**Background**

Builders of soft starters, motor controllers and heater controllers need a dual thyristor power module: two thyristors in series with their middle connection brought out, in one insulated package on a heat sink. Their sinks are already drilled and their busbars set, so it must drop in. We plan 30,000 a year.

**Goals**

- Mains up to 480 V, 50 Hz, with transients to 1,400 V.
- 220 A mean in each thyristor, in half-sine pulses, with the base at up to 85 °C.
- A fault of 7 kA peak for 10 ms, then cleared by an external fuse.
- 30 starts a day for 15 years.
- Isolation from power circuit to base of 2,500 V AC for one minute.
- Factory cost at most EUR 45, semiconductors included.

**Constraints**

- Heat sink: contact area 92 x 50 mm, four M5 screws with washers on 80 x 38 mm. The cooling face must be flat within 0.05 mm.
- Busbar faces, measured from the centre of the cooling face: the common one 60 mm toward one end and 32 mm high; the other two 18 mm to either side of centre, 52 mm high.
- Busbars are fixed with M8 bolts from above, into threads held in the module. Bolts may reach 12 mm below the busbar face. A fitter may push on any busbar face with 200 N.
- Firing signals arrive on two two-way plugs at the end away from the common busbar, on flat tabs 2.8 x 0.8 mm to IEC 61210. Pushing a contact on takes up to 53 N.
- Length at most 130 mm; modules stand side by side at 55 mm pitch.
- Mass at most 0.9 kg.
- Outside, from terminals to earthed metal: at least 8 mm through air and 14 mm over surfaces.
- Dry, locked cabinet; no protection against dust or water is needed.

**Design reasoning**

**What the cabinet asks of the silicon**

The peak of 480 V mains is 679 V, but transients reach 1,400 V, so I take 1,600 V chips. A half-sine mean of 220 A is 220 x π/2 = 346 A rms. If both thyristors share the common terminal in an AC switch, it carries 346 x √2 = 489 A rms. A bought 30 mm chip rated 250 A mean and 8 kA for 10 ms covers load and fault. It loses 320 W at its full rating, so I size the cooling for 640 W.

**Pressed, not soldered**

Thirty starts a day for 15 years is 164,000 heat cycles. Soldering the chip's molybdenum disc to copper is the simple way. But the two differ by about 12 millionths per kelvin, so over 15 mm of radius and 85 K they slide 0.015 mm: 15 % shear in a 0.1 mm joint at every start. I press the contacts together dry instead, and they may slide.

Such a contact wants 10 to 15 MPa. The cathode disc is 25 mm across with a 7 mm bore, or 452 mm², so 5.7 kN gives 12.6 MPa. Two disc springs in series, 31.5 x 16.3 x 2 mm, give that when pressed by 1.06 mm. They yield at about 5 kN/mm, so a stack 0.2 mm off its height still has 10.4 to 14.8 MPa. A single spring is twice as stiff and would range from about 8 to 17 MPa.

**Two columns under one plate**

One column with both chips would add a chip, disc, block and strap, 9 mm in all. The clamp already ends 34.3 mm above the cooling face, and the floors under the busbar bolts begin at 36 mm. It doesn't fit, and the upper chip's heat would pass through the lower one. The chips therefore sit side by side, 38 mm apart.

Separate clamps would need about eight screws. For cost I use one 5 mm plate and six M4 screws, which come up through the base. Each carries 11.4 / 6 = 1.9 kN of spring load. The plate stops on six moulded posts, so the posts set the spring force and the torque doesn't. At 2.2 N m a screw pulls about 2.75 kN, which leaves 0.85 kN on each post.

Bending across the plate's middle is at worst 5.7 kN x 13.3 mm on a section of 51.6 x 5² / 6 = 215 mm³, or 350 MPa. Mild steel would yield, so the plate is 42CrMo4, hardened.

**Heat down, voltage held back**

Each stack stands on a ceramic disc 1.5 mm thick. Under a 30 mm chip at 320 W, aluminium nitride costs about 4 K and alumina about 28 K. I estimate the junctions at 36 K above the base, or 121 °C against the chip's 125 °C. Alumina would break that limit, so the dearer ceramic stays.

The base is copper, 8 mm thick, with a raised bed 30 mm across and 1 mm high under each ceramic. The 34 mm ceramic overhangs its bed by 2 mm, which with its 1.5 mm rim makes 3.5 mm of surface between live strap and base. I estimate that the clamp bends the cooling face by 0.04 mm. A 5 mm base would bend about four times as much; a 12 mm one would add about 157 g and exceed 0.9 kg.

Above, a moulded epoxy cup parts each live strap from the earthed springs. Silicone gel fills the housing to 3 mm over the plate, with air above it for expansion.

**Three straps out**

All terminals are soft copper strip, 2 mm thick. The two top ones are 17 mm wide; the common one widens from 17 to 18.5 mm where it carries both currents. Their anode feet are ground to 1.9 mm, so the least sections short of the bolt holes are 32 mm² and, in the common part, 35 mm²: 10.7 and 13.9 A/mm². That is high, and bearable only because the straps are short and cooled at both ends: over at most 50 mm, their middles run under 4 K hotter than the ends. The fault warms them by less than 2 K.

A thread in 2 mm strip would give an M8 bolt 1.6 turns. Loose M8 nuts therefore sit in hexagonal pockets, and the straps are folded over them. Each pocket has a closed floor and 14 mm of bolt room. Without the floor, a bolt reaching 12 mm down in a top terminal would face the earthed plate less than 6 mm below.

**Reaching the middle of the chip**

The gate is at the chip's centre, under the main contact. A coil spring in the block's bore pushes a plastic plunger, which holds a silvered pin on the gate. Pressed by 2.2 mm at about 1.6 N/mm, it gives 3.5 N. The lead leaves through a slot in the block. Each cathode lead starts at its own chip's cathode foot, so the voltage drop along the load straps stays out of the firing circuit.

**A housing that closes over upright straps**

The housing is split 34.5 mm up. The case goes down over the upright straps, and the firing leads are soldered while its top is open. The cover then passes over the two straps that are still upright. The tabs are pressed into a shelf in the case, and the cover traps their shoulders.

**Making 30,000 a year**

- The base is sawn from 50 x 10 mm drawn bar and milled, so it needs no forging die.
- The terminals are stamped and bent from one thickness of strip; the tabs are stamped from brass. The clamp plate is blanked, drilled, tapped and hardened.
- Case and cover are moulded in flame-retardant glass-filled PBT, with 1° of draft and walls near 2 mm. Frame, rings and plungers are glass-filled PPS, for the heat near the chips.
- Contact blocks, gate pins and thrust pads are cold-headed. Block and cathode disc faces are ground.
- Chips, disc springs, screws and nuts are bought.

**Order of assembly**

1. Solder the leads to gate pins and cathode tags.
2. Set the frame on the base, then the pasted ceramics and terminal 3. Build stack 2, lay terminal 1 across and set that stack's epoxy cup on it; build stack 1 and add terminal 2 and its cup.
3. Add thrust pads and springs. Lower the plate 10° askew and turn it home: the upper parts of the risers are wider to one side than its notches.
4. Press the plate onto the posts and drive the screws, with sealant under their heads.
5. Seal and screw down the case, fit the tabs and solder the leads.
6. Drop in nut 1, fold terminal 1 and bond the cover on.
7. Pour and cure the gel, drop in the other nuts and fold terminals 2 and 3.
8. Test every module for blocking, firing and isolation, then apply the label.

**Check against the brief**

- Mains and transients: met by the 1,600 V chip rating; blocking is tested on each module.
- 220 A at an 85 °C base: to be tested. The estimate leaves only 4 K at the chip's full rating.
- 7 kA fault: the chip's 8 kA rating covers it; the pressed contacts are to be tested.
- 164,000 starts: to be tested.
- 2,500 V isolation: to be tested. The closest gap through gel alone, riser to disc spring, is 2.75 mm, so the gel must be free of voids.
- Cost: not costed, so whether it keeps to EUR 45 is unknown; parts and labour must be priced before release. The bar-stock base, single clamp plate and common strip thickness serve it.
- Sink contact area and holes: met, 92 x 50 mm and 80 x 38 mm. Flatness: to be tested; estimate 0.04 mm.
- Busbar positions: met, 60 mm out and 32 mm high, and 18 mm out and 52 mm high. Bolt depth: met, 14 mm for 12 mm.
- 200 N push: met at the common terminal, where two 2 mm side walls alone would see under 25 MPa; PBT-GF30 bears about 60 MPa at 100 °C. To be tested on the cover.
- Tabs: met, 2.8 x 0.8 mm. 53 N push: to be tested; it puts about 40 MPa on the small area where a shoulder meets the shelf.
- Length: met, 115.4 mm of 130 mm. Pitch: met, 50.1 mm over the label, in 55 mm.
- Mass: met, 0.80 kg of 0.9 kg.
- Air and surface distance: met, against 8 and 14 mm. The common terminal's seat is 22 mm above the base and 16 mm above a mounting screw's head, taken as 6 mm tall with its washer.

Two weak spots stay open. The straps are soft, so busbars need supports of their own; the buyer must be asked whether his have them. The plastic posts carry about 47 MPa and will creep somewhat; the sealant is to keep the screws from turning as their preload falls to the springs' 1.9 kN. Hot cycling must prove that, or the posts need metal sleeves. A third I accept: a sealed module can't be repaired, only replaced.

design.py (build123d, millimetres) builds the pieces and their assembly, and ends with product, the parts list, where each made piece names the folder of its shop programs. Its other words: bodies: what moves as one, the first standing still; joins: how the copies of a body hold; after: joints that move first; order: each copy with the way it comes from, and how far; stands: false if it is held, hung or bolted down; mounted: what a wall, door or bench holds; set: formed after fitting; part_of: the larger machine; yearly: how many are made in a year; spec: the ratings, loads, sizes and flows of such a product; turn: leaves its place by turning; tools: tool points with their payload; harnesses: wires and cables with their ends, holds and runs, cut to length; fills: oil, gas, sand, potting or vacuum in a vessel, not drawn.

FILE: design.py
from math import copysign, cos, isclose, pi, radians, sin, tan

from build123d import *



# Baseplate: module 50, from half-hard drawn bar
BASE_L, BASE_W, BASE_T = 92, 50, 8
BASE_CORNER, BASE_EDGE = 0.8, 0.3
FIX_X, FIX_Y, FIX_D = 80, 38, 6.5  # for M5 screws with washers
BED_D, BED_H = 30, 1  # a raised bed, which the ceramic overhangs: 3.5 of creepage round its rim

# Case and cover, in plan at their seam
SEAM_Z, BODY_L, NECK_W, NECK_R, CORNER_R = 34.5, 69, 25.5, 5, 0.8
TAIL_X, NOSE_X = -46.2, 48.3
DRAFT = 1
LEAN = tan(radians(DRAFT))
WALL, RIM, LIP_H, GLUE = 2, 1, 1.5, 0.2
BEAD_W, BEAD_H = 1, 0.6  # rebate for the silicone that bonds and seals the case to the base
EAR_X, EAR_Y, EAR_D, EAR_H, EAR_HOLE = 8, 19.4, 6.4, 3.5, 3.4  # two ears inside the case are screwed to the base
EARS = [(-EAR_X, EAR_Y), (EAR_X, -EAR_Y)]
PAN_D, PAN_L, PAN_HEAD_D, PAN_HEAD_H, PAN_CROWN = 3, 8, 5.6, 2.4, 1.3  # ISO 7045 M3
PAN_PITCH, PAN_TAPPED, PAN_DRILLED = 0.5, 5.5, 6.3
STEP_X, STEP_Z, STEP_R, RAMP_X = 69.3, 31, 1.5, (49, 51)
GUSSET = [(BASE_L / 2, BASE_T), (55, 15.5), (STEP_X, 17)]
GUSSET_R = 11
RIB_T, RIB_PITCH = 1.2, 10  # two ribs under the step share the load of its side walls
GROOVE_W, GROOVE_DEEP, GROOVE_Z = 3, 0.7, 25.5
SHELF_X, SHELF_Z, SHELF_T = -38.7, 32.5, 3
COVER_INSET, EAVE_Z, TOP_Z, BEVEL_X, BEVEL_Y = 0.2, 47.5, 49, 1.5, 3.5
CEILING_Z = 46.5
DECK_Z, WELL_L, WELL_W, WELL_Y, KEY = 45.5, 6.4, 10.4, 5.9, 1.3
WELL_Z, WELL_FLOOR = 38, 1.5
LABEL_L, LABEL_W, LABEL_T, LABEL_Z = 60, 24.5, 0.1, 22

# Power terminals, for M8 bolts; soft strip, so that the crank settles to the stacks' height and the pads fold
STRAP_T, STRAP_W, BEND_R, STRAP_PLAY = 2, 17, 2, 0.3
PAD_W, PAD_R, PAD_TIP, PAD_HEEL, PAD_HOLE, PAD_SLOT = 18.5, 1.5, 12.5, 14, 9, 10.8
POLE_X, PAD_Z, RISER_Y = 18, 52, 19.5
JOG, JOG_Z, JOG_TOP = 5.4, 35.4, 47.8  # the risers pass between the clamp's screws, then step aside to their slots
SLOT_W, ANVIL, SLOT_LEAD = STRAP_T + STRAP_PLAY, 0.5, 0.8  # the slot's edge is eased under the fold, and flared below
FILLER_D, FILLER_Y = 3.5, 14.3  # gel goes in under one pad and air comes out under the other
PAD1_X, PAD1_Z, PAD1_TIP, PAD1_R = 60, 32, 9, 0.5
RISER1_X, ANVIL1_R = 42.3, 1.5  # terminal 1 rises along the case's end wall and is folded over its rounded top
SEAT_Z = PAD1_Z - STRAP_T
MID_R = BEND_R + STRAP_T / 2
FOLD_GAIN = (2 - pi / 2) * MID_R  # a bend is so much shorter than its corner
NUT_D, NUT_AF, NUT_H, NUT_CROWN, NUT_MOUTH = 8, 13, 6.8, 1.2, 0.4  # ISO 4032 M8
POCKET_AF, POCKET_H, BOLT_ROOM, BOSS_WALL = 13.3, 7.3, 14, 3
NUT_Z, NUT1_Z = PAD_Z - STRAP_T - POCKET_H, SEAT_Z - POCKET_H

# Control tabs: flat quick-connect 2.8 x 0.8, IEC 61210
TAB_W, TAB_T, TAB_X, TAB_TIP_Z, TAB_HOLE, TAB_HOLE_DOWN, TAB_LEAD = 2.8, 0.8, -41.6, 46.5, 1.2, 1.8, 0.5  # the tip's coined bevel is left off
GATE_Y, CATHODE_Y = 3.3, 8.4
TAB_YS = (CATHODE_Y, GATE_Y, -GATE_Y, -CATHODE_Y)  # K1, G1, G2, K2
TANG_L, TANG_GRIP, SHOULDER, LUG_L, LUG_H, EYE_X = 4, 0.06, 2, 5.2, 3.6, 3.7
BARB, BARB_L, BARB_DOWN = 0.2, 1.2, 1.4  # bites into the slot's ends

# Each pressure stack, from the base upward
STACK_X = 19
CERAMIC_D, CERAMIC_T = 34, 1.5
FOOT_D, FOOT_T = 31, 1.9  # the anode feet are ground on both faces
CHIP_D, CHIP_T, SILICON_T = 30, 2, 0.5
BLOCK_D, BLOCK_H, BORE_D, DISC_T = 25, 4, 7, 1
LEAD_W, LEAD_H = 1.6, 1.8  # slot for the gate lead
TAG_W, TAG_X, TAG_EYE = 5, 15.5, 1.6  # solder tag of a cathode foot
INSULATOR_D, INSULATOR_T, INSULATOR_RIM, PILOT_D, PILOT_BORE, PILOT_H = 27, 1.5, 1.5, 6.8, 4.3, 3
THRUST_D, THRUST_T, SPIGOT_D, SPIGOT_H = 23, 2, 16, 3.8
CONE_D, CONE_BORE, CONE_T, CONE_FREE, CONE_RISE = 31.5, 16.3, 2, 0.75, 0.22  # two in series, pressed by 1.06: 5.7 kN
RING_WALL, RING_PLAY, RING_SKIRT, RING_H = 1, 0.15, 1.3, 4.6  # ends short of the upper strap, so it takes no clamp load
PIN_D, PIN_L, PIN_HEAD_D, PIN_HEAD_T, FORK_W, FORK_Z = 2, 2.3, 3.4, 0.5, 0.7, 1.3
PLUNGER_D, PLUNGER_H, PLUNGER_ROOF, PLUNGER_SLOT = 6.7, 3, 1, 1.4
COIL_D, COIL_WIRE, COIL_TURNS, COIL_FREE = 4, 0.4, 3, 5.7  # 3.5 N on the gate
BED_Z = BASE_T + BED_H
FOOT_Z = BED_Z + CERAMIC_T
CHIP_Z = FOOT_Z + FOOT_T
DISC_Z = CHIP_Z + CHIP_T
BLOCK_Z = DISC_Z + DISC_T
UPPER_Z = BLOCK_Z + BLOCK_H
INSULATOR_Z = UPPER_Z + STRAP_T
THRUST_Z = INSULATOR_Z + INSULATOR_T
CONE_Z = THRUST_Z + THRUST_T
PLATE_Z = CONE_Z + 2 * (CONE_T + CONE_RISE)
PLUNGER_Z = DISC_Z + PIN_HEAD_T
COIL_Z = PLUNGER_Z + PLUNGER_H
COIL_L = INSULATOR_Z - COIL_Z
ANODE_Z, CATHODE_Z = FOOT_Z + FOOT_T / 2, UPPER_Z + STRAP_T / 2  # middle lines of the straps
STACKS = [(STACK_X, 135), (-STACK_X, 185)]  # place, and bearing of the gate lead
PAD_ASIDE = STACK_X - POLE_X

# Clamp: six screws, alike about both axes, go up through the base and draw the plate onto the frame's posts
SCREW_D, SCREW_L, SCREW_PITCH, HEAD_D, KEY_AF, KEY_DEEP = 4, 30, 0.7, 7, 3, 2.2  # ISO 4762 M4
SCREW_X, SCREW_Y, MIDDLE_Y, SCREW_HOLE, SINK_D, SINK_DEEP = 28, 18.5, 13, 4.3, 7.5, 4.4
SCREWS = [(side * x, side * y) for side in (1, -1) for x, y in ((-SCREW_X, SCREW_Y), (0, MIDDLE_Y), (SCREW_X, SCREW_Y))]
PLATE_T, PLATE_R, PLATE_EDGE, PLATE_WAIST, PLATE_PEAK, PLATE_WINDOW = 5, 3.5, 3.8, 15, 17.5, 12
PLATE_QUARTER = [(SCREW_X + PLATE_EDGE, SCREW_Y + PLATE_EDGE), (SCREW_X - PLATE_EDGE, SCREW_Y + PLATE_EDGE), (SCREW_X - PLATE_EDGE, PLATE_WAIST), (PLATE_EDGE, PLATE_WAIST)]
PLATE_HALF = [*PLATE_QUARTER, (0, PLATE_PEAK), *[(-x, y) for x, y in PLATE_QUARTER[::-1]]]
PLATE_OUTLINE = PLATE_HALF + [(-x, -y) for x, y in PLATE_HALF]
FRAME_FLOOR, FRAME_WALL, FRAME_Z, FRAME_PLAY = 0.9, 1.3, 15, 0.25
POST_D, POST_FOOT, BACK_T, BACK_Z, TONGUE_W = 6.8, 7.7, 1.7, 27, 20

ON_FLOOR = (Align.CENTER, Align.CENTER, Align.MIN)


def level(z):
    return Plane.XY.offset(z)


def plan(inset, tail=TAIL_X, nose=NOSE_X, inset_y=None, nose_r=CORNER_R):
    """The housing's outline: a body with a neck at each end, or at the nose only."""
    inset_y = inset_y or inset
    start, half = tail + inset if tail else 0, BODY_L / 2 - inset
    with BuildSketch() as outline:
        Rectangle(2 * half, BASE_W - 2 * inset_y)
        with Locations((start, 0)):
            Rectangle(nose - inset - start, NECK_W - 2 * inset_y, align=(Align.MIN, Align.CENTER))
        fillet(outline.vertices().filter_by(lambda v: isclose(abs(v.X), half) and abs(v.Y) < BASE_W / 3), NECK_R + inset)
        fillet(outline.vertices().filter_by(lambda v: isclose(abs(v.Y), BASE_W / 2 - inset_y) or v.X < -BODY_L / 2 - NECK_R - 1), CORNER_R)
        fillet(outline.vertices().group_by(Axis.X)[-1], nose_r)
    return outline.sketch


def make_baseplate():
    with BuildPart() as base:
        Box(BASE_L, BASE_W, BASE_T, align=ON_FLOOR)
        chamfer(base.edges().filter_by(Axis.Z), BASE_CORNER)
        chamfer(base.edges().group_by(Axis.Z)[-1], BASE_EDGE)
        with Locations(level(BASE_T)):
            with GridLocations(2 * STACK_X, 0, 2, 1):
                Cylinder(BED_D / 2, BED_H, align=ON_FLOOR)
            with GridLocations(FIX_X, FIX_Y, 2, 2):
                CounterSinkHole(FIX_D / 2, FIX_D / 2 + BASE_EDGE, counter_sink_angle=90)
            with Locations(*EARS):  # M3
                CounterSinkHole(PAN_D / 2, PAN_D / 2 + BASE_EDGE, PAN_TAPPED, counter_sink_angle=90)
                Hole((PAN_D - PAN_PITCH) / 2, PAN_DRILLED)
        with Locations(-Plane.XY), Locations(*SCREWS):
            CounterBoreHole(SCREW_HOLE / 2, SINK_D / 2, SINK_DEEP)
    return base.part


def hexagon(x, across_flats):
    with BuildSketch() as outline, Locations((x, 0)):
        RegularPolygon(across_flats / 2, 6, major_radius=False, rotation=30)
    return outline.sketch


def nut_pocket(x, pad_z, top, wall=0):
    """A nut's hexagon with the blind room for its bolt; with a wall, the boss round them."""
    floor = min(wall, WALL)
    with BuildPart() as pocket:
        with BuildSketch(level(top)):
            add(hexagon(x, POCKET_AF + 2 * wall))
        extrude(amount=pad_z - STRAP_T - POCKET_H - floor - top, taper=DRAFT / 2)
        with BuildSketch(level(top)), Locations((x, 0)):
            Circle(PAD_HOLE / 2 + floor)
        extrude(amount=pad_z - BOLT_ROOM - floor - top, taper=DRAFT / 2)
    return pocket.part


def drafted(outline, start, end, draft=DRAFT):
    """An outline drawn from one height to another, narrowing by the mould's draft."""
    face = outline.face().moved(Location((0, 0, start)))
    return Solid.extrude_taper(face if face.normal_at().Z * (end - start) > 0 else -face, (0, 0, end - start), draft)


def span(x0, x1, width):
    with BuildSketch() as strip, Locations(((x0 + x1) / 2, 0)):
        Rectangle(x1 - x0, width)
    return strip.sketch


def make_case():
    foot_inset = WALL + (SEAM_Z - BASE_T) * LEAN
    inside = plan(WALL, nose=BASE_L / 2)
    with BuildPart() as room:
        add(drafted(inside, SEAM_Z, BASE_T))
        add(drafted(span(SHELF_X, STEP_X, BASE_W), SEAM_Z, BASE_T), mode=Mode.INTERSECT)
        add(drafted(inside, SEAM_Z, SHELF_Z))
        add(drafted(span(TAIL_X + foot_inset, 0, NECK_W - 2 * foot_inset), BASE_T, SHELF_Z - SHELF_T))
        add(drafted(plan(RIM), SEAM_Z, SEAM_Z - LIP_H))
        add(drafted(plan(foot_inset - BEAD_W, TAIL_X + BEAD_W / 2, BASE_L / 2), BASE_T, BASE_T + BEAD_H))
    with BuildPart() as coring:  # under the step
        add(drafted(span(BASE_L / 2, STEP_X - WALL, NECK_W - 2 * WALL), BASE_T, SEAT_Z - WALL))
        rib = drafted(span(RISER1_X, PAD1_X, RIB_T + 2 * (SEAT_Z - BASE_T) * LEAN), SEAT_Z, BASE_T)
        with GridLocations(0, RIB_PITCH, 1, 2):
            add(rib, mode=Mode.SUBTRACT)
        add(nut_pocket(PAD1_X, PAD1_Z, SEAT_Z, BOSS_WALL), mode=Mode.SUBTRACT)
    with BuildPart() as ear:  # bridges the bead, so that the seal runs on behind it
        with BuildSketch() as web, Locations(EARS[0]):
            Circle(EAR_D / 2)
            Rectangle(EAR_D, BASE_W / 2 - EAR_Y - RIM, align=(Align.CENTER, Align.MIN))
        add(drafted(web.sketch, BASE_T, BASE_T + EAR_H))
        with Locations((-EAR_X, BASE_W / 2 - foot_inset, BASE_T)):
            Box(EAR_D, WALL, BEAD_H, align=(Align.CENTER, Align.MIN, Align.MIN), mode=Mode.SUBTRACT)
        with Locations((*EARS[0], BASE_T)):
            Hole(EAR_HOLE / 2)
    with BuildPart() as case:
        add(drafted(plan(0, nose=STEP_X, nose_r=STEP_R), SEAM_Z, BASE_T))
        with BuildSketch(Plane.XZ):  # the step of terminal 1 overhangs the base
            with BuildLine():
                RadiusArc(GUSSET[0], GUSSET[1], GUSSET_R)
                Polyline(*GUSSET[1:], (STEP_X, BASE_T), GUSSET[0])
            make_face()
            Polygon((RAMP_X[0], SEAM_Z), (RAMP_X[1], STEP_Z), (STEP_X, STEP_Z), (STEP_X, SEAM_Z), align=None)
        extrude(amount=NECK_W, both=True, mode=Mode.SUBTRACT)
        add([room.part, coring.part, nut_pocket(PAD1_X, PAD1_Z, SEAT_Z)], mode=Mode.SUBTRACT)
        add(drafted(span(RISER1_X, STEP_X + WALL, PAD_W + 2 * STRAP_PLAY), SEAM_Z, SEAT_Z), mode=Mode.SUBTRACT)
        fillet(case.edges().filter_by(Axis.Y).filter_by(lambda e: isclose(e.center().Z, SEAT_Z)).sort_by(Axis.X)[0], ANVIL1_R)
        with PolarLocations(0, len(EARS)):
            add(ear.part)
        add(drafted(span(TAIL_X - WALL, TAIL_X + foot_inset - WALL + GROOVE_DEEP, GROOVE_W), BASE_T, GROOVE_Z), mode=Mode.SUBTRACT)
        with Locations(*[(TAB_X, y, SHELF_Z - SHELF_T) for y in TAB_YS]):
            Box(TAB_W - TANG_GRIP, TAB_T, SHELF_T, align=ON_FLOOR, mode=Mode.SUBTRACT)
    return case.part


def make_cover():
    eave, inner, lip_z = COVER_INSET + (EAVE_Z - SEAM_Z) * LEAN, COVER_INSET + WALL, SEAM_Z - LIP_H + GLUE
    with BuildSketch() as well:  # takes a two-way firing plug, keyed at the cathode tab
        with Locations((TAB_X, WELL_Y)):
            Rectangle(WELL_L, WELL_W)
        with Locations((TAB_X + WELL_L / 2, CATHODE_Y)):
            Rectangle(KEY, KEY, rotation=45)
    with BuildPart() as wells:
        add(drafted(well.sketch, DECK_Z, WELL_Z))
        mirror(about=Plane.XZ)
    with BuildPart() as cover:
        for z, outline in (EAVE_Z, plan(eave, None)), (TOP_Z, plan(eave + BEVEL_X, None, inset_y=eave + BEVEL_Y)):
            with BuildSketch(level(z)):
                add(outline)
        loft(ruled=True)
        add(drafted(plan(COVER_INSET, None), SEAM_Z, EAVE_Z))
        add(drafted(plan(COVER_INSET), SEAM_Z, DECK_Z))
        add(drafted(plan(RIM + GLUE), SEAM_Z, lip_z))
        for tail, z in (TAIL_X, WELL_Z - WELL_FLOOR), (None, CEILING_Z):
            add(drafted(plan(inner, tail), lip_z, z), mode=Mode.SUBTRACT)
        add(drafted(span(TAB_X + WELL_L / 2 + WALL, 0, NECK_W - 2 * WALL), WELL_Z - WELL_FLOOR, DECK_Z - WALL), mode=Mode.SUBTRACT)
        add(drafted(span(NOSE_X - inner, NOSE_X - COVER_INSET, PAD_W), SEAM_Z, PAD1_Z + GLUE / 2))  # closes the gap over terminal 1
        add(wells.part, mode=Mode.SUBTRACT)
        for x in POLE_X, -POLE_X:
            add(nut_pocket(x, PAD_Z, CEILING_Z, BOSS_WALL))
            add(drafted(hexagon(x, POCKET_AF + 2 * WALL), TOP_Z, PAD_Z - STRAP_T))  # the pad's seat
            add(nut_pocket(x, PAD_Z, PAD_Z - STRAP_T), mode=Mode.SUBTRACT)
        with Locations((POLE_X, FILLER_Y, TOP_Z), (-POLE_X, -FILLER_Y, TOP_Z)):
            Hole(FILLER_D / 2)
        with Locations((POLE_X, RISER_Y, CEILING_Z), (-POLE_X, -RISER_Y, CEILING_Z)):
            Box(PAD_W + 2 * STRAP_PLAY, SLOT_W, TOP_Z - CEILING_Z, align=ON_FLOOR, mode=Mode.SUBTRACT)
        chamfer(cover.edges(Select.LAST).group_by(Axis.Z)[0], SLOT_LEAD)
        chamfer(cover.edges().filter_by(lambda e: isclose(abs(e.center().Y), RISER_Y - SLOT_W / 2)).group_by(Axis.Z)[-1], ANVIL)
        with Locations(*[(TAB_X, y, WELL_Z - WELL_FLOOR) for y in TAB_YS]):
            Box(TAB_W + 2 * STRAP_PLAY, TAB_T + 2 * STRAP_PLAY, WELL_FLOOR, align=ON_FLOOR, mode=Mode.SUBTRACT)
    return cover.part


def strap(path, width, y=0):
    """A strip bent along its middle line (x, z)."""
    with BuildPart() as strip:
        with BuildSketch(Plane.XZ.offset(-y)):
            with BuildLine():
                FilletPolyline(*path, radius=MID_R) if len(path) > 2 else Line(*path)
            trace(line_width=STRAP_T)
        extrude(amount=width / 2, both=True)
    return strip.part


def bolt_pad(x, top, neck, bolt_x, tip, corner_r, slot, folded):
    """A terminal's outer end, on a riser at x. It stands upright until it is folded over its nut."""
    z = top - STRAP_T / 2
    bolt = Vector(bolt_x, 0, z) if folded else Vector(x, 0, z + abs(bolt_x - x) - FOLD_GAIN)
    way = (bolt - Vector(x, 0, z)).normalized()
    plane = Plane(bolt, x_dir=way, z_dir=way.cross(Vector(0, 1, 0)))
    with BuildPart() as pad:
        add(strap([(x, z - 2 * MID_R), *([(x, z)] if folded else []), (bolt.X, bolt.Z)], neck))
        with BuildSketch(plane) as face:
            add(span(-PAD_HEEL, tip, PAD_W))
            fillet(face.vertices().group_by(Axis.X)[-1], corner_r)
            if neck < PAD_W:
                chamfer(face.vertices().group_by(Axis.X)[0], (PAD_W - neck) / 2)
        extrude(amount=STRAP_T / 2, both=True)
        with BuildSketch(plane):
            SlotOverall(slot, PAD_HOLE) if slot else Circle(PAD_HOLE / 2)
        extrude(amount=STRAP_T / 2, both=True, mode=Mode.SUBTRACT)
    return pad.part


def with_anode_foot(strip, x):
    with BuildPart() as terminal:
        add(strip)
        with Locations((x, 0, ANODE_Z)):
            Cylinder(FOOT_D / 2, STRAP_T)
        split(bisect_by=level(FOOT_Z))
        with Locations((x, 0, CHIP_Z)):
            Box(FOOT_D, FOOT_D, STRAP_T, align=ON_FLOOR, mode=Mode.SUBTRACT)
    return terminal.part


def with_cathode_foot(strip, x):
    """The insulator's pilot passes its middle; the cathode lead is hooked into its tag."""
    with BuildPart() as terminal:
        add(strip)
        with BuildSketch(level(UPPER_Z)), Locations((x, 0)):
            Circle(BLOCK_D / 2)
            with Locations((-TAG_X / 2, 0)):
                SlotCenterToCenter(TAG_X, TAG_W)
        extrude(amount=STRAP_T)
        for hole_x, d in (x, BORE_D), (x - TAG_X, TAG_EYE):
            with Locations((hole_x, 0, INSULATOR_Z)):
                Hole(d / 2, STRAP_T)
    return terminal.part


def make_terminal_1(folded=True):
    """Anode of thyristor 1, cranked over to the cathode of thyristor 2. Where it carries both, it fills the case's neck."""
    with BuildPart() as terminal:
        add(strap([(-STACK_X, CATHODE_Z), (0, CATHODE_Z), (0, ANODE_Z), (STACK_X, ANODE_Z)], STRAP_W))
        add(strap([(STACK_X, ANODE_Z), (RISER1_X, ANODE_Z), (RISER1_X, SEAT_Z - MID_R)], PAD_W))
        add(bolt_pad(RISER1_X, PAD1_Z, PAD_W, PAD1_X, PAD1_TIP, PAD1_R, None, folded))
    return with_cathode_foot(with_anode_foot(terminal.part, STACK_X), -STACK_X)


def top_terminal(z, folded):
    low, high, half = PAD_ASIDE + JOG, PAD_ASIDE, STRAP_W / 2
    with BuildPart() as terminal:
        add(strap([(0, z), (RISER_Y, z), (RISER_Y, JOG_Z)], STRAP_W, low))
        with BuildSketch(Plane.YZ.offset(RISER_Y)):
            Polygon((low + half, JOG_Z), (low + half, JOG_TOP - JOG), (high + half, JOG_TOP),
                    (high - half, JOG_TOP), (high - half, JOG_Z + JOG), (low - half, JOG_Z), align=None)
        extrude(amount=STRAP_T / 2, both=True)
        add(Pos(0, high) * bolt_pad(RISER_Y, PAD_Z, STRAP_W, 0, PAD_TIP, PAD_R, PAD_SLOT, folded))
    return terminal.part


def make_terminal_2(folded=True):
    """Cathode of thyristor 1."""
    return with_cathode_foot(top_terminal(CATHODE_Z, folded), 0)


def make_terminal_3(folded=True):
    """Anode of thyristor 2."""
    return with_anode_foot(top_terminal(ANODE_Z, folded), 0)


def tab_outline():
    """Blade above, barbed tang below; the shoulder between them is trapped by shelf and cover, and carries the solder eye."""
    tip = TAB_TIP_Z - SHELF_Z
    with BuildSketch() as outline:
        with Locations((0, -TANG_L)):
            Rectangle(TAB_W, TANG_L + tip, align=(Align.CENTER, Align.MIN))
        chamfer(outline.vertices(), TAB_LEAD)
        Polygon((-TAB_W / 2 - BARB, -BARB_DOWN), (-TAB_W / 2, -BARB_DOWN - BARB_L), (TAB_W / 2, -BARB_DOWN - BARB_L), (TAB_W / 2 + BARB, -BARB_DOWN), align=None)
        with Locations((-SHOULDER, 0)):
            RectangleRounded(SHOULDER + LUG_L, LUG_H, TAB_T / 2, align=Align.MIN)
        with Locations((0, tip - TAB_HOLE_DOWN), (EYE_X, LUG_H / 2)):
            Circle(TAB_HOLE / 2, mode=Mode.SUBTRACT)
    return outline.sketch


def make_control_tab():
    with BuildPart() as tab:
        with BuildSketch(Plane.XZ):
            add(tab_outline())
        extrude(amount=TAB_T / 2, both=True)
    return tab.part


def disc(d, height, bore=0):
    with BuildPart() as piece:
        Cylinder(d / 2, height, align=ON_FLOOR)
        if bore:
            Hole(bore / 2)
    return piece.part


def make_insulating_plate():
    return disc(CERAMIC_D, CERAMIC_T)


def make_cathode_disc():
    return disc(BLOCK_D, DISC_T, BORE_D)


def make_pressure_insulator():
    """A shallow cup; its rim centres it on the thrust pad and lengthens the creepage from the strap.
    Its hollow pilot centres the strap on the block and seats the gate spring."""
    with BuildPart() as cup:
        with BuildSketch(level(INSULATOR_T + INSULATOR_RIM)):
            Circle(INSULATOR_D / 2)
        extrude(amount=-INSULATOR_T - INSULATOR_RIM, taper=DRAFT)
        with BuildSketch(level(INSULATOR_T + INSULATOR_RIM)):
            Circle(THRUST_D / 2 + RING_PLAY)
        extrude(amount=-INSULATOR_RIM, taper=DRAFT, mode=Mode.SUBTRACT)
        add(Pos(0, 0, -PILOT_H) * disc(PILOT_D, PILOT_H, PILOT_BORE))
    return cup.part


def make_gate_spring():
    return disc(COIL_D, COIL_L, COIL_D - 2 * COIL_WIRE)


def nests(margin):
    """The outlines of both stacks, of the link between them and of the straps that leave them sideways."""
    with BuildSketch() as stack, Locations((STACK_X, 0)):
        Circle(CERAMIC_D / 2 + margin)
    with BuildSketch() as lane, Locations((POLE_X - JOG, 0)):
        Rectangle(STRAP_W + 2 * margin, RISER_Y + STRAP_T / 2 + margin, align=(Align.CENTER, Align.MIN))
    return [span(-STACK_X, STACK_X, STRAP_W + 2 * margin), *[Rot(0, 0, turn) * nest.sketch for nest in (stack, lane) for turn in (0, 180)]]


def make_stack_frame():
    """Fits round the beds and locates ceramics, straps and centring rings. Its posts sleeve the screws and stop the clamp plate;
    their feet key the case at its corners, and two backs square the risers with the cover's slots."""
    floor = BASE_T + FRAME_FLOOR
    with BuildSketch() as foot:
        RectangleRounded(POST_FOOT, POST_FOOT, CORNER_R)
    with BuildSketch() as back, Locations((POLE_X - JOG, RISER_Y + SLOT_W / 2)):
        Rectangle(STRAP_W, BACK_T, align=(Align.CENTER, Align.MIN))
    post_h = PLATE_Z - BASE_T
    taper = post_h * LEAN / 2
    with BuildPart() as frame:
        add([drafted(nest, BASE_T, FRAME_Z) for nest in nests(FRAME_PLAY + FRAME_WALL)])
        add(drafted(span(STACK_X, RISER1_X, TONGUE_W), BASE_T, floor))
        with PolarLocations(0, 2):
            add(drafted(back.sketch, BASE_T, BACK_Z))
        with Locations(*SCREWS):
            add(drafted(foot.sketch, BASE_T, FRAME_Z))
            with Locations(level(BASE_T)):
                Cone(POST_D / 2, POST_D / 2 - taper, post_h, align=ON_FLOOR)
                Cone(SCREW_HOLE / 2 + taper, SCREW_HOLE / 2, post_h, align=ON_FLOOR, mode=Mode.SUBTRACT)
        add([drafted(nest, FRAME_Z, floor) for nest in [*nests(FRAME_PLAY), span(STACK_X, RISER1_X, PAD_W + 2 * FRAME_PLAY)]], mode=Mode.SUBTRACT)
        with GridLocations(2 * STACK_X, 0, 2, 1):
            Hole(BED_D / 2 + RING_PLAY)
    return frame.part


def make_thyristor_chip():
    """Bevelled silicon with a centre gate, alloyed to its molybdenum anode disc."""
    with BuildPart() as chip:  # one solid, without its gate pattern and edge coat
        Cylinder(CHIP_D / 2, CHIP_T, align=ON_FLOOR)
        chamfer(chip.edges().sort_by(Axis.Z)[-1], SILICON_T)
    return chip.part


def make_contact_block():
    with BuildPart() as block:
        add(disc(BLOCK_D, BLOCK_H, BORE_D))
        Box(BLOCK_D + 1, LEAD_W, LEAD_H, align=ON_FLOOR, mode=Mode.SUBTRACT)
    return block.part


def make_centring_ring():
    """Its skirt sits in the frame and goes round the chip, its collar round cathode disc and block."""
    skirt, collar = CHIP_D / 2 + RING_PLAY, BLOCK_D / 2 + RING_PLAY
    root = collar + RING_H * LEAN
    with BuildPart() as ring:
        with BuildSketch(Plane.XZ):
            Polygon((root, 0), (skirt, 0), (skirt, -RING_SKIRT), (CERAMIC_D / 2, -RING_SKIRT), (CERAMIC_D / 2, RING_WALL),
                    (root + RING_WALL, RING_WALL), (collar + RING_WALL, RING_H), (collar, RING_H), align=None)
        revolve(axis=Axis.Z)
        add(drafted(span(0, CHIP_D, 2 * LEAD_W), RING_H, RING_WALL), mode=Mode.SUBTRACT)
    return ring.part


def make_gate_pin():
    """The gate lead is soldered into its fork."""
    with BuildPart() as pin:
        Cylinder(PIN_HEAD_D / 2, PIN_HEAD_T, align=ON_FLOOR)
        Cylinder(PIN_D / 2, PIN_L, align=ON_FLOOR)
        with Locations((0, 0, FORK_Z)):
            Box(PIN_HEAD_D, FORK_W, PIN_L, align=ON_FLOOR, mode=Mode.SUBTRACT)
    return pin.part


def make_gate_plunger():
    with BuildPart() as plunger:
        Cone(PLUNGER_D / 2, PLUNGER_D / 2 - PLUNGER_H * LEAN, PLUNGER_H, align=ON_FLOOR)
        with BuildSketch():
            Circle((PIN_D + RING_PLAY) / 2)
            Rectangle(PLUNGER_D, PLUNGER_SLOT, align=(Align.MIN, Align.CENTER))
        extrude(amount=PLUNGER_H - PLUNGER_ROOF, mode=Mode.SUBTRACT)
    return plunger.part


def make_thrust_pad():
    """The spigot guides the disc springs."""
    with BuildPart() as pad:
        Cylinder(THRUST_D / 2, THRUST_T, align=ON_FLOOR)
        Cylinder(SPIGOT_D / 2, THRUST_T + SPIGOT_H, align=ON_FLOOR)
    return pad.part


def make_disc_spring():
    with BuildPart() as spring:
        with BuildSketch(Plane.XZ):
            Polygon((CONE_BORE / 2, 0), (CONE_D / 2, CONE_RISE), (CONE_D / 2, CONE_RISE + CONE_T), (CONE_BORE / 2, CONE_T), align=None)
        revolve(axis=Axis.Z)
    return spring.part


def make_clamp_plate():
    """Cut back between its tapped holes, to stay clear of the risers; gel and air pass its window."""
    with BuildPart() as plate:
        with BuildSketch() as outline:
            Polygon(*PLATE_OUTLINE, align=None)
            fillet(outline.vertices(), PLATE_R)
        extrude(amount=PLATE_T)
        with Locations(*SCREWS):
            Hole(SCREW_D / 2)
        Hole(PLATE_WINDOW / 2)
    return plate.part


def make_clamp_screw():
    with BuildPart() as screw:
        Cylinder(HEAD_D / 2, SCREW_D, align=ON_FLOOR)
        Cylinder(SCREW_D / 2, SCREW_L, align=(Align.CENTER, Align.CENTER, Align.MAX))
        with BuildSketch(level(SCREW_D)):
            RegularPolygon(KEY_AF / 2, 6, major_radius=False)
        extrude(amount=-KEY_DEEP, mode=Mode.SUBTRACT)
    return screw.part


def make_case_screw():
    with BuildPart() as screw:  # without its cross recess
        Cylinder(PAN_HEAD_D / 2, PAN_HEAD_H, align=ON_FLOOR)
        fillet(screw.edges().sort_by(Axis.Z)[-1], PAN_CROWN)
        Cylinder(PAN_D / 2, PAN_L, align=(Align.CENTER, Align.CENTER, Align.MAX))
    return screw.part


def make_terminal_nut():
    with BuildPart() as nut:
        with BuildSketch(Plane.XZ) as section:
            with Locations((NUT_D / 2, 0)):
                Rectangle((NUT_AF - NUT_D) / 2 + NUT_CROWN - 0.1, NUT_H, align=Align.MIN)
            chamfer(section.vertices().group_by(Axis.X)[-1], NUT_CROWN)
            chamfer(section.vertices().group_by(Axis.X)[0], NUT_MOUTH)
        revolve(axis=Axis.Z)
        with BuildSketch():
            add(hexagon(0, NUT_AF))
        extrude(amount=NUT_H, mode=Mode.INTERSECT)
    return nut.part


def make_label():
    with BuildPart() as label:
        Box(LABEL_L, LABEL_W, LABEL_T, align=ON_FLOOR)
    return label.part


POSE = Location((0, 0, BASE_W / 2), (90, 0, 0))


def at(x=0, y=0, z=0, turn=0):
    return POSE * Location((x, y, z), (0, 0, turn))


if __name__ == "__main__":
    nut, cone = make_terminal_nut(), make_disc_spring()
    assembly = Compound(children=[
        at() * make_baseplate(),  # Baseplate-1
        at() * make_case(),  # Case-1
        at() * make_cover(),  # Cover-1
        at() * make_terminal_1(),  # Terminal 1-1
        at(STACK_X, turn=90) * make_terminal_2(),  # Terminal 2-1
        at(-STACK_X, turn=-90) * make_terminal_3(),  # Terminal 3-1
        *[at(x, 0, z) * nut for x, z in [(PAD1_X, NUT1_Z), (POLE_X, NUT_Z), (-POLE_X, NUT_Z)]],  # Terminal nut
        *[at(TAB_X, y, SHELF_Z) * make_control_tab() for y in TAB_YS],  # Control tab
        *[at(x, 0, BED_Z) * make_insulating_plate() for x, _ in STACKS],  # Insulating plate
        *[at(x, 0, CHIP_Z) * make_thyristor_chip() for x, _ in STACKS],  # Thyristor chip
        *[at(x, 0, DISC_Z) * make_cathode_disc() for x, _ in STACKS],  # Cathode disc
        *[at(x, 0, DISC_Z, turn) * make_centring_ring() for x, turn in STACKS],  # Centring ring
        *[at(x, 0, DISC_Z, turn) * make_gate_pin() for x, turn in STACKS],  # Gate pin
        *[at(x, 0, PLUNGER_Z, turn) * make_gate_plunger() for x, turn in STACKS],  # Gate plunger
        *[at(x, 0, COIL_Z) * make_gate_spring() for x, _ in STACKS],  # Gate spring
        *[at(x, 0, BLOCK_Z, turn) * make_contact_block() for x, turn in STACKS],  # Contact block
        *[at(x, 0, INSULATOR_Z) * make_pressure_insulator() for x, _ in STACKS],  # Pressure insulator
        *[at(x, 0, THRUST_Z) * make_thrust_pad() for x, _ in STACKS],  # Thrust pad
        *[at(x, 0, z) * Rot(flip, 0, 0) * cone for z, flip in ((CONE_Z, 0), (PLATE_Z, 180)) for x, _ in STACKS],  # Disc spring
        at(z=PLATE_Z) * make_clamp_plate(),  # Clamp plate-1
        at() * make_stack_frame(),  # Stack frame-1
        *[at(x, y, SINK_DEEP) * Rot(180, 0, 0) * make_clamp_screw() for x, y in SCREWS],  # Clamp screw
        *[at(x, y, BASE_T + EAR_H) * make_case_screw() for x, y in EARS],  # Case screw
        at(0, BASE_W / 2 - (SEAM_Z - LABEL_Z) * LEAN, LABEL_Z) * Rot(-90 - DRAFT, 0, 0) * make_label(),  # Label-1
    ])


def point(x, y, z):
    return [x, -z, y + BASE_W / 2]


def around(x, radius, bearing, z):
    return point(x + radius * cos(radians(bearing)), radius * sin(radians(bearing)), z)


def gate_end(n):
    x, bearing = STACKS[n - 1]
    return {"on": f"Gate pin-{n}", "after": f"Gate pin-{n}", "by": "solder", "at": around(x, PIN_D / 2, bearing, GATE_LEAD_Z),
            "out": [cos(radians(bearing)), 0, sin(radians(bearing))]}


def tag_end(copy, x, bearing, out):
    return {"on": copy, "after": copy, "by": "solder", "at": around(x, TAG_X, bearing, INSULATOR_Z + WIRE_R), "out": out}


def lead_y(n):
    return TAB_YS[n - 1] + copysign(TAB_T / 2 + WIRE_R, TAB_YS[n - 1])


def tab_end(n):
    """The lead is hooked into the eye and runs down the tab's outer face."""
    return {"on": f"Control tab-{n}", "by": "solder", "at": point(LEAD_X, lead_y(n), SHELF_Z + LUG_H / 2), "out": IN}


def slack(n):
    """A bow under the shelf lets the lead be drawn up to its eye."""
    return [point(TAB_X + 1, lead_y(n), INSULATOR_Z), point(LEAD_X, lead_y(n), PLATE_Z)]


def put(name, *copies):
    return {"put": [f"{name}-{n}" for n in copies or [1]], "from": OUT, "travel": 90}


def stack(n):
    return [put(name, n) for name in ("Thyristor chip", "Centring ring", "Cathode disc", "Gate pin", "Gate plunger", "Contact block", "Gate spring")]


OUT, IN = [0, -1, 0], [0, 1, 0]
WIRE_R, GATE_LEAD_Z, LEAD_X = 0.5, DISC_Z + FORK_Z + FORK_W / 2, TAB_X + EYE_X
LANE = 15.5  # the leads of thyristor 1 pass round the other stack at this radius
CLAMP_SCREWS = [f"Clamp screw-{n + 1}" for n in range(len(SCREWS))]

product = {
    "name": "Dual thyristor power module",
    "yearly": 30000,
    "pieces": {  # the baseplate's copper is half-hard and the terminals' is soft; the grade names no temper
        "Baseplate": {"folder": "baseplate", "material": "copper ETP", "finish": "nickel"},
        "Case": {"folder": "case", "material": "PBT-GF30 V0", "finish": "black plastic"},
        "Cover": {"folder": "cover", "material": "PBT-GF30 V0", "finish": "black plastic"},
        "Terminal 1": {"folder": "terminal_1", "material": "copper ETP", "finish": "nickel", "set": True},
        "Terminal 2": {"folder": "terminal_2", "material": "copper ETP", "finish": "nickel", "set": True},
        "Terminal 3": {"folder": "terminal_3", "material": "copper ETP", "finish": "nickel", "set": True},
        "Control tab": {"folder": "control_tab", "material": "brass C260", "finish": "tin"},
        "Insulating plate": {"folder": "insulating_plate", "material": "ceramic AlN", "finish": "light grey ceramic"},
        "Cathode disc": {"folder": "cathode_disc", "material": "molybdenum", "finish": "molybdenum"},
        "Centring ring": {"folder": "centring_ring", "material": "PPS-GF40", "finish": "beige plastic"},
        "Gate pin": {"folder": "gate_pin", "material": "brass C260", "finish": "silver"},
        "Gate plunger": {"folder": "gate_plunger", "material": "PPS-GF40", "finish": "beige plastic"},
        "Gate spring": {"folder": "gate_spring", "material": "stainless steel 304", "finish": "stainless steel"},
        "Contact block": {"folder": "contact_block", "material": "copper ETP", "finish": "nickel"},
        "Pressure insulator": {"folder": "pressure_insulator", "material": "epoxy moulding compound", "finish": "dark green plastic"},
        "Thrust pad": {"folder": "thrust_pad", "material": "bolt steel 23MnB4", "finish": "zinc steel"},
        "Clamp plate": {"folder": "clamp_plate", "material": "alloy steel 42CrMo4", "finish": "zinc steel"},
        "Stack frame": {"folder": "stack_frame", "material": "PPS-GF40", "finish": "beige plastic"},
        "Label": {"folder": "label", "material": "polyester film", "finish": "white plastic"},
        "Thyristor chip": {"bought": "thyristor chip 30 mm on molybdenum, centre gate, 1600 V 250 A, loss 320 W", "material": "molybdenum", "finish": "grey", "grams": 12},
        "Disc spring": {"bought": f"disc spring DIN 2093, {CONE_D} x {CONE_BORE} x {CONE_T}, free height {CONE_T + CONE_FREE}", "material": "spring steel", "finish": "blackened steel", "grams": 9},
        "Case screw": {"bought": f"ISO7045 M{PAN_D}x{PAN_L}"},
        "Clamp screw": {"bought": f"ISO4762 M{SCREW_D}x{SCREW_L}"},
        "Terminal nut": {"bought": f"ISO4032 M{NUT_D}"},
    },
    "bodies": {"module": ["Baseplate-1"]},
    # The stacks and the terminals' feet have no joins: the disc springs clamp them.
    "joins": [["Case-1", "Baseplate-1", "glue"], ["Cover-1", "Case-1", "glue"], ["Label-1", "Case-1", "glue"],
              ["Terminal 1-1", "Case-1", "glue"], ["Terminal 1-1", "Cover-1", "glue"],  # the cover's silicone bead runs round the strap and seals its notch
              *[[f"Control tab-{n}", "Case-1", "press"] for n in (1, 2, 3, 4)],
              *[[screw, "Baseplate-1", "glue"] for screw in CLAMP_SCREWS]],  # sealant under the heads locks them and keeps the gel in
    "fills": [{"in": "Case-1", "of": "silicone gel potting", "litres": 0.051}],  # stands 3 over the clamp plate, and covers the tabs' shelf and lugs
    # The stacks are built in their frame, with thermal paste on the ceramics. A press holds the plate on the posts while the screws are tightened to 2.2 N m.
    # Terminal 1 is folded before the cover goes on. The gel is poured through the bonded cover; then terminals 2 and 3 are folded. These have no steps here
    "order": [
        {"put": ["Baseplate-1"]}, put("Stack frame"), put("Insulating plate", 1, 2),
        put("Terminal 3"), *stack(2), put("Terminal 1"), put("Pressure insulator", 2), *stack(1), put("Terminal 2"), put("Pressure insulator", 1),
        put("Thrust pad", 1, 2), put("Disc spring", 1, 2), put("Disc spring", 3, 4),
        {**put("Clamp plate"), "turn": {"at": point(0, 0, PLATE_Z), "axis": IN, "angle": 10}},  # it comes down askew between the risers
        {"put": CLAMP_SCREWS, "from": IN, "travel": 40},
        put("Case"), put("Case screw", 1, 2), put("Control tab", 1, 2, 3, 4), put("Terminal nut", 1), put("Cover"), put("Terminal nut", 2, 3),
        {"put": ["Label-1"], "from": [0, 0, 1], "travel": 10},
    ],
    "harnesses": [{
        "name": "Firing leads", "after": "Control tab-4",  # each lead is soldered to its pin or tag on the bench, goes in with it, and stands upright while the case goes on
        "ends": {"K1": tab_end(1), "G1": tab_end(2), "G2": tab_end(3), "K2": tab_end(4), "gate1": gate_end(1), "gate2": gate_end(2),
                 "cathode1": tag_end("Terminal 2-1", STACK_X, 270, [-1, 0, 0]), "cathode2": tag_end("Terminal 1-1", -STACK_X, 180, [0, 0, -1])},
        "runs": [
            {"via": ["cathode1", 84, *[around(STACK_X, LANE, a, THRUST_Z) for a in (245, 220)], around(-STACK_X, LANE, 45, THRUST_Z),
                     *[around(-STACK_X, LANE, a, CATHODE_Z) for a in (75, 105, 135)], *slack(1), "K1"], "dressed": True},
            {"via": ["gate1", 81, around(STACK_X, LANE, STACKS[0][1], GATE_LEAD_Z), *[point(x, MIDDLE_Y + POST_D / 2 + 1, COIL_Z - 1) for x in (2, -2)],
                     *[around(-STACK_X, LANE, a, COIL_Z - 1) for a in (60, 105, 135)], *slack(2), "G1"], "dressed": True},
            {"via": ["gate2", 35, around(-STACK_X, LANE, STACKS[1][1], GATE_LEAD_Z), around(-STACK_X, LANE + 4, STACKS[1][1], COIL_Z), *slack(3), "G2"], "dressed": True},
            {"via": ["cathode2", 21, *slack(4), "K2"], "dressed": True}],
        "wires": [["K1", "cathode1.1", "K1.1", "AWG24 PTFE red", 0.2], ["G1", "gate1.1", "G1.1", "AWG24 PTFE yellow", 0.2],
                  ["G2", "gate2.1", "G2.1", "AWG24 PTFE yellow", 0.2], ["K2", "cathode2.1", "K2.1", "AWG24 PTFE red", 0.2]]}],
    "stands": False, "mounted": ["Baseplate-1"],  # bolted to a heat sink, which also earths it
    "part_of": "thyristor power controller",
    "spec": {
        # Volts are the peak blocking voltage, for mains to 480; amps the mean of each chip; ka its surge for 10 ms. Fuse and snubber are the controller's.
        "size": [115, 52, 50], "grams": 800, "volts": 1600, "amps": 250, "hz": 50, "ka": 8, "watts_lost": 640,
        "cooling": "through the base into a heat sink", "ip": 0,
        "mates": [["Baseplate-1", "module 50"], *[[f"Terminal nut-{n}", "M8"] for n in (1, 2, 3)],
                  *[[f"Control tab-{n}", "tab 2.8 x 0.8"] for n in (1, 2, 3, 4)]],
        "loads": [{"on": "Clamp plate-1", "newtons": 11400, "way": OUT},
                  {"on": "Terminal nut-1", "newtons": 200, "way": IN}, {"on": "Terminal nut-2", "newtons": 200, "way": IN},  # a fitter's brief push
                  {"on": "Control tab-1", "newtons": 53, "way": IN}],  # a receptacle is pushed on
        "swap": {"pull": OUT, "grip": "Case-1", "release": "screws", "live": False, "tools": True},
    },
}
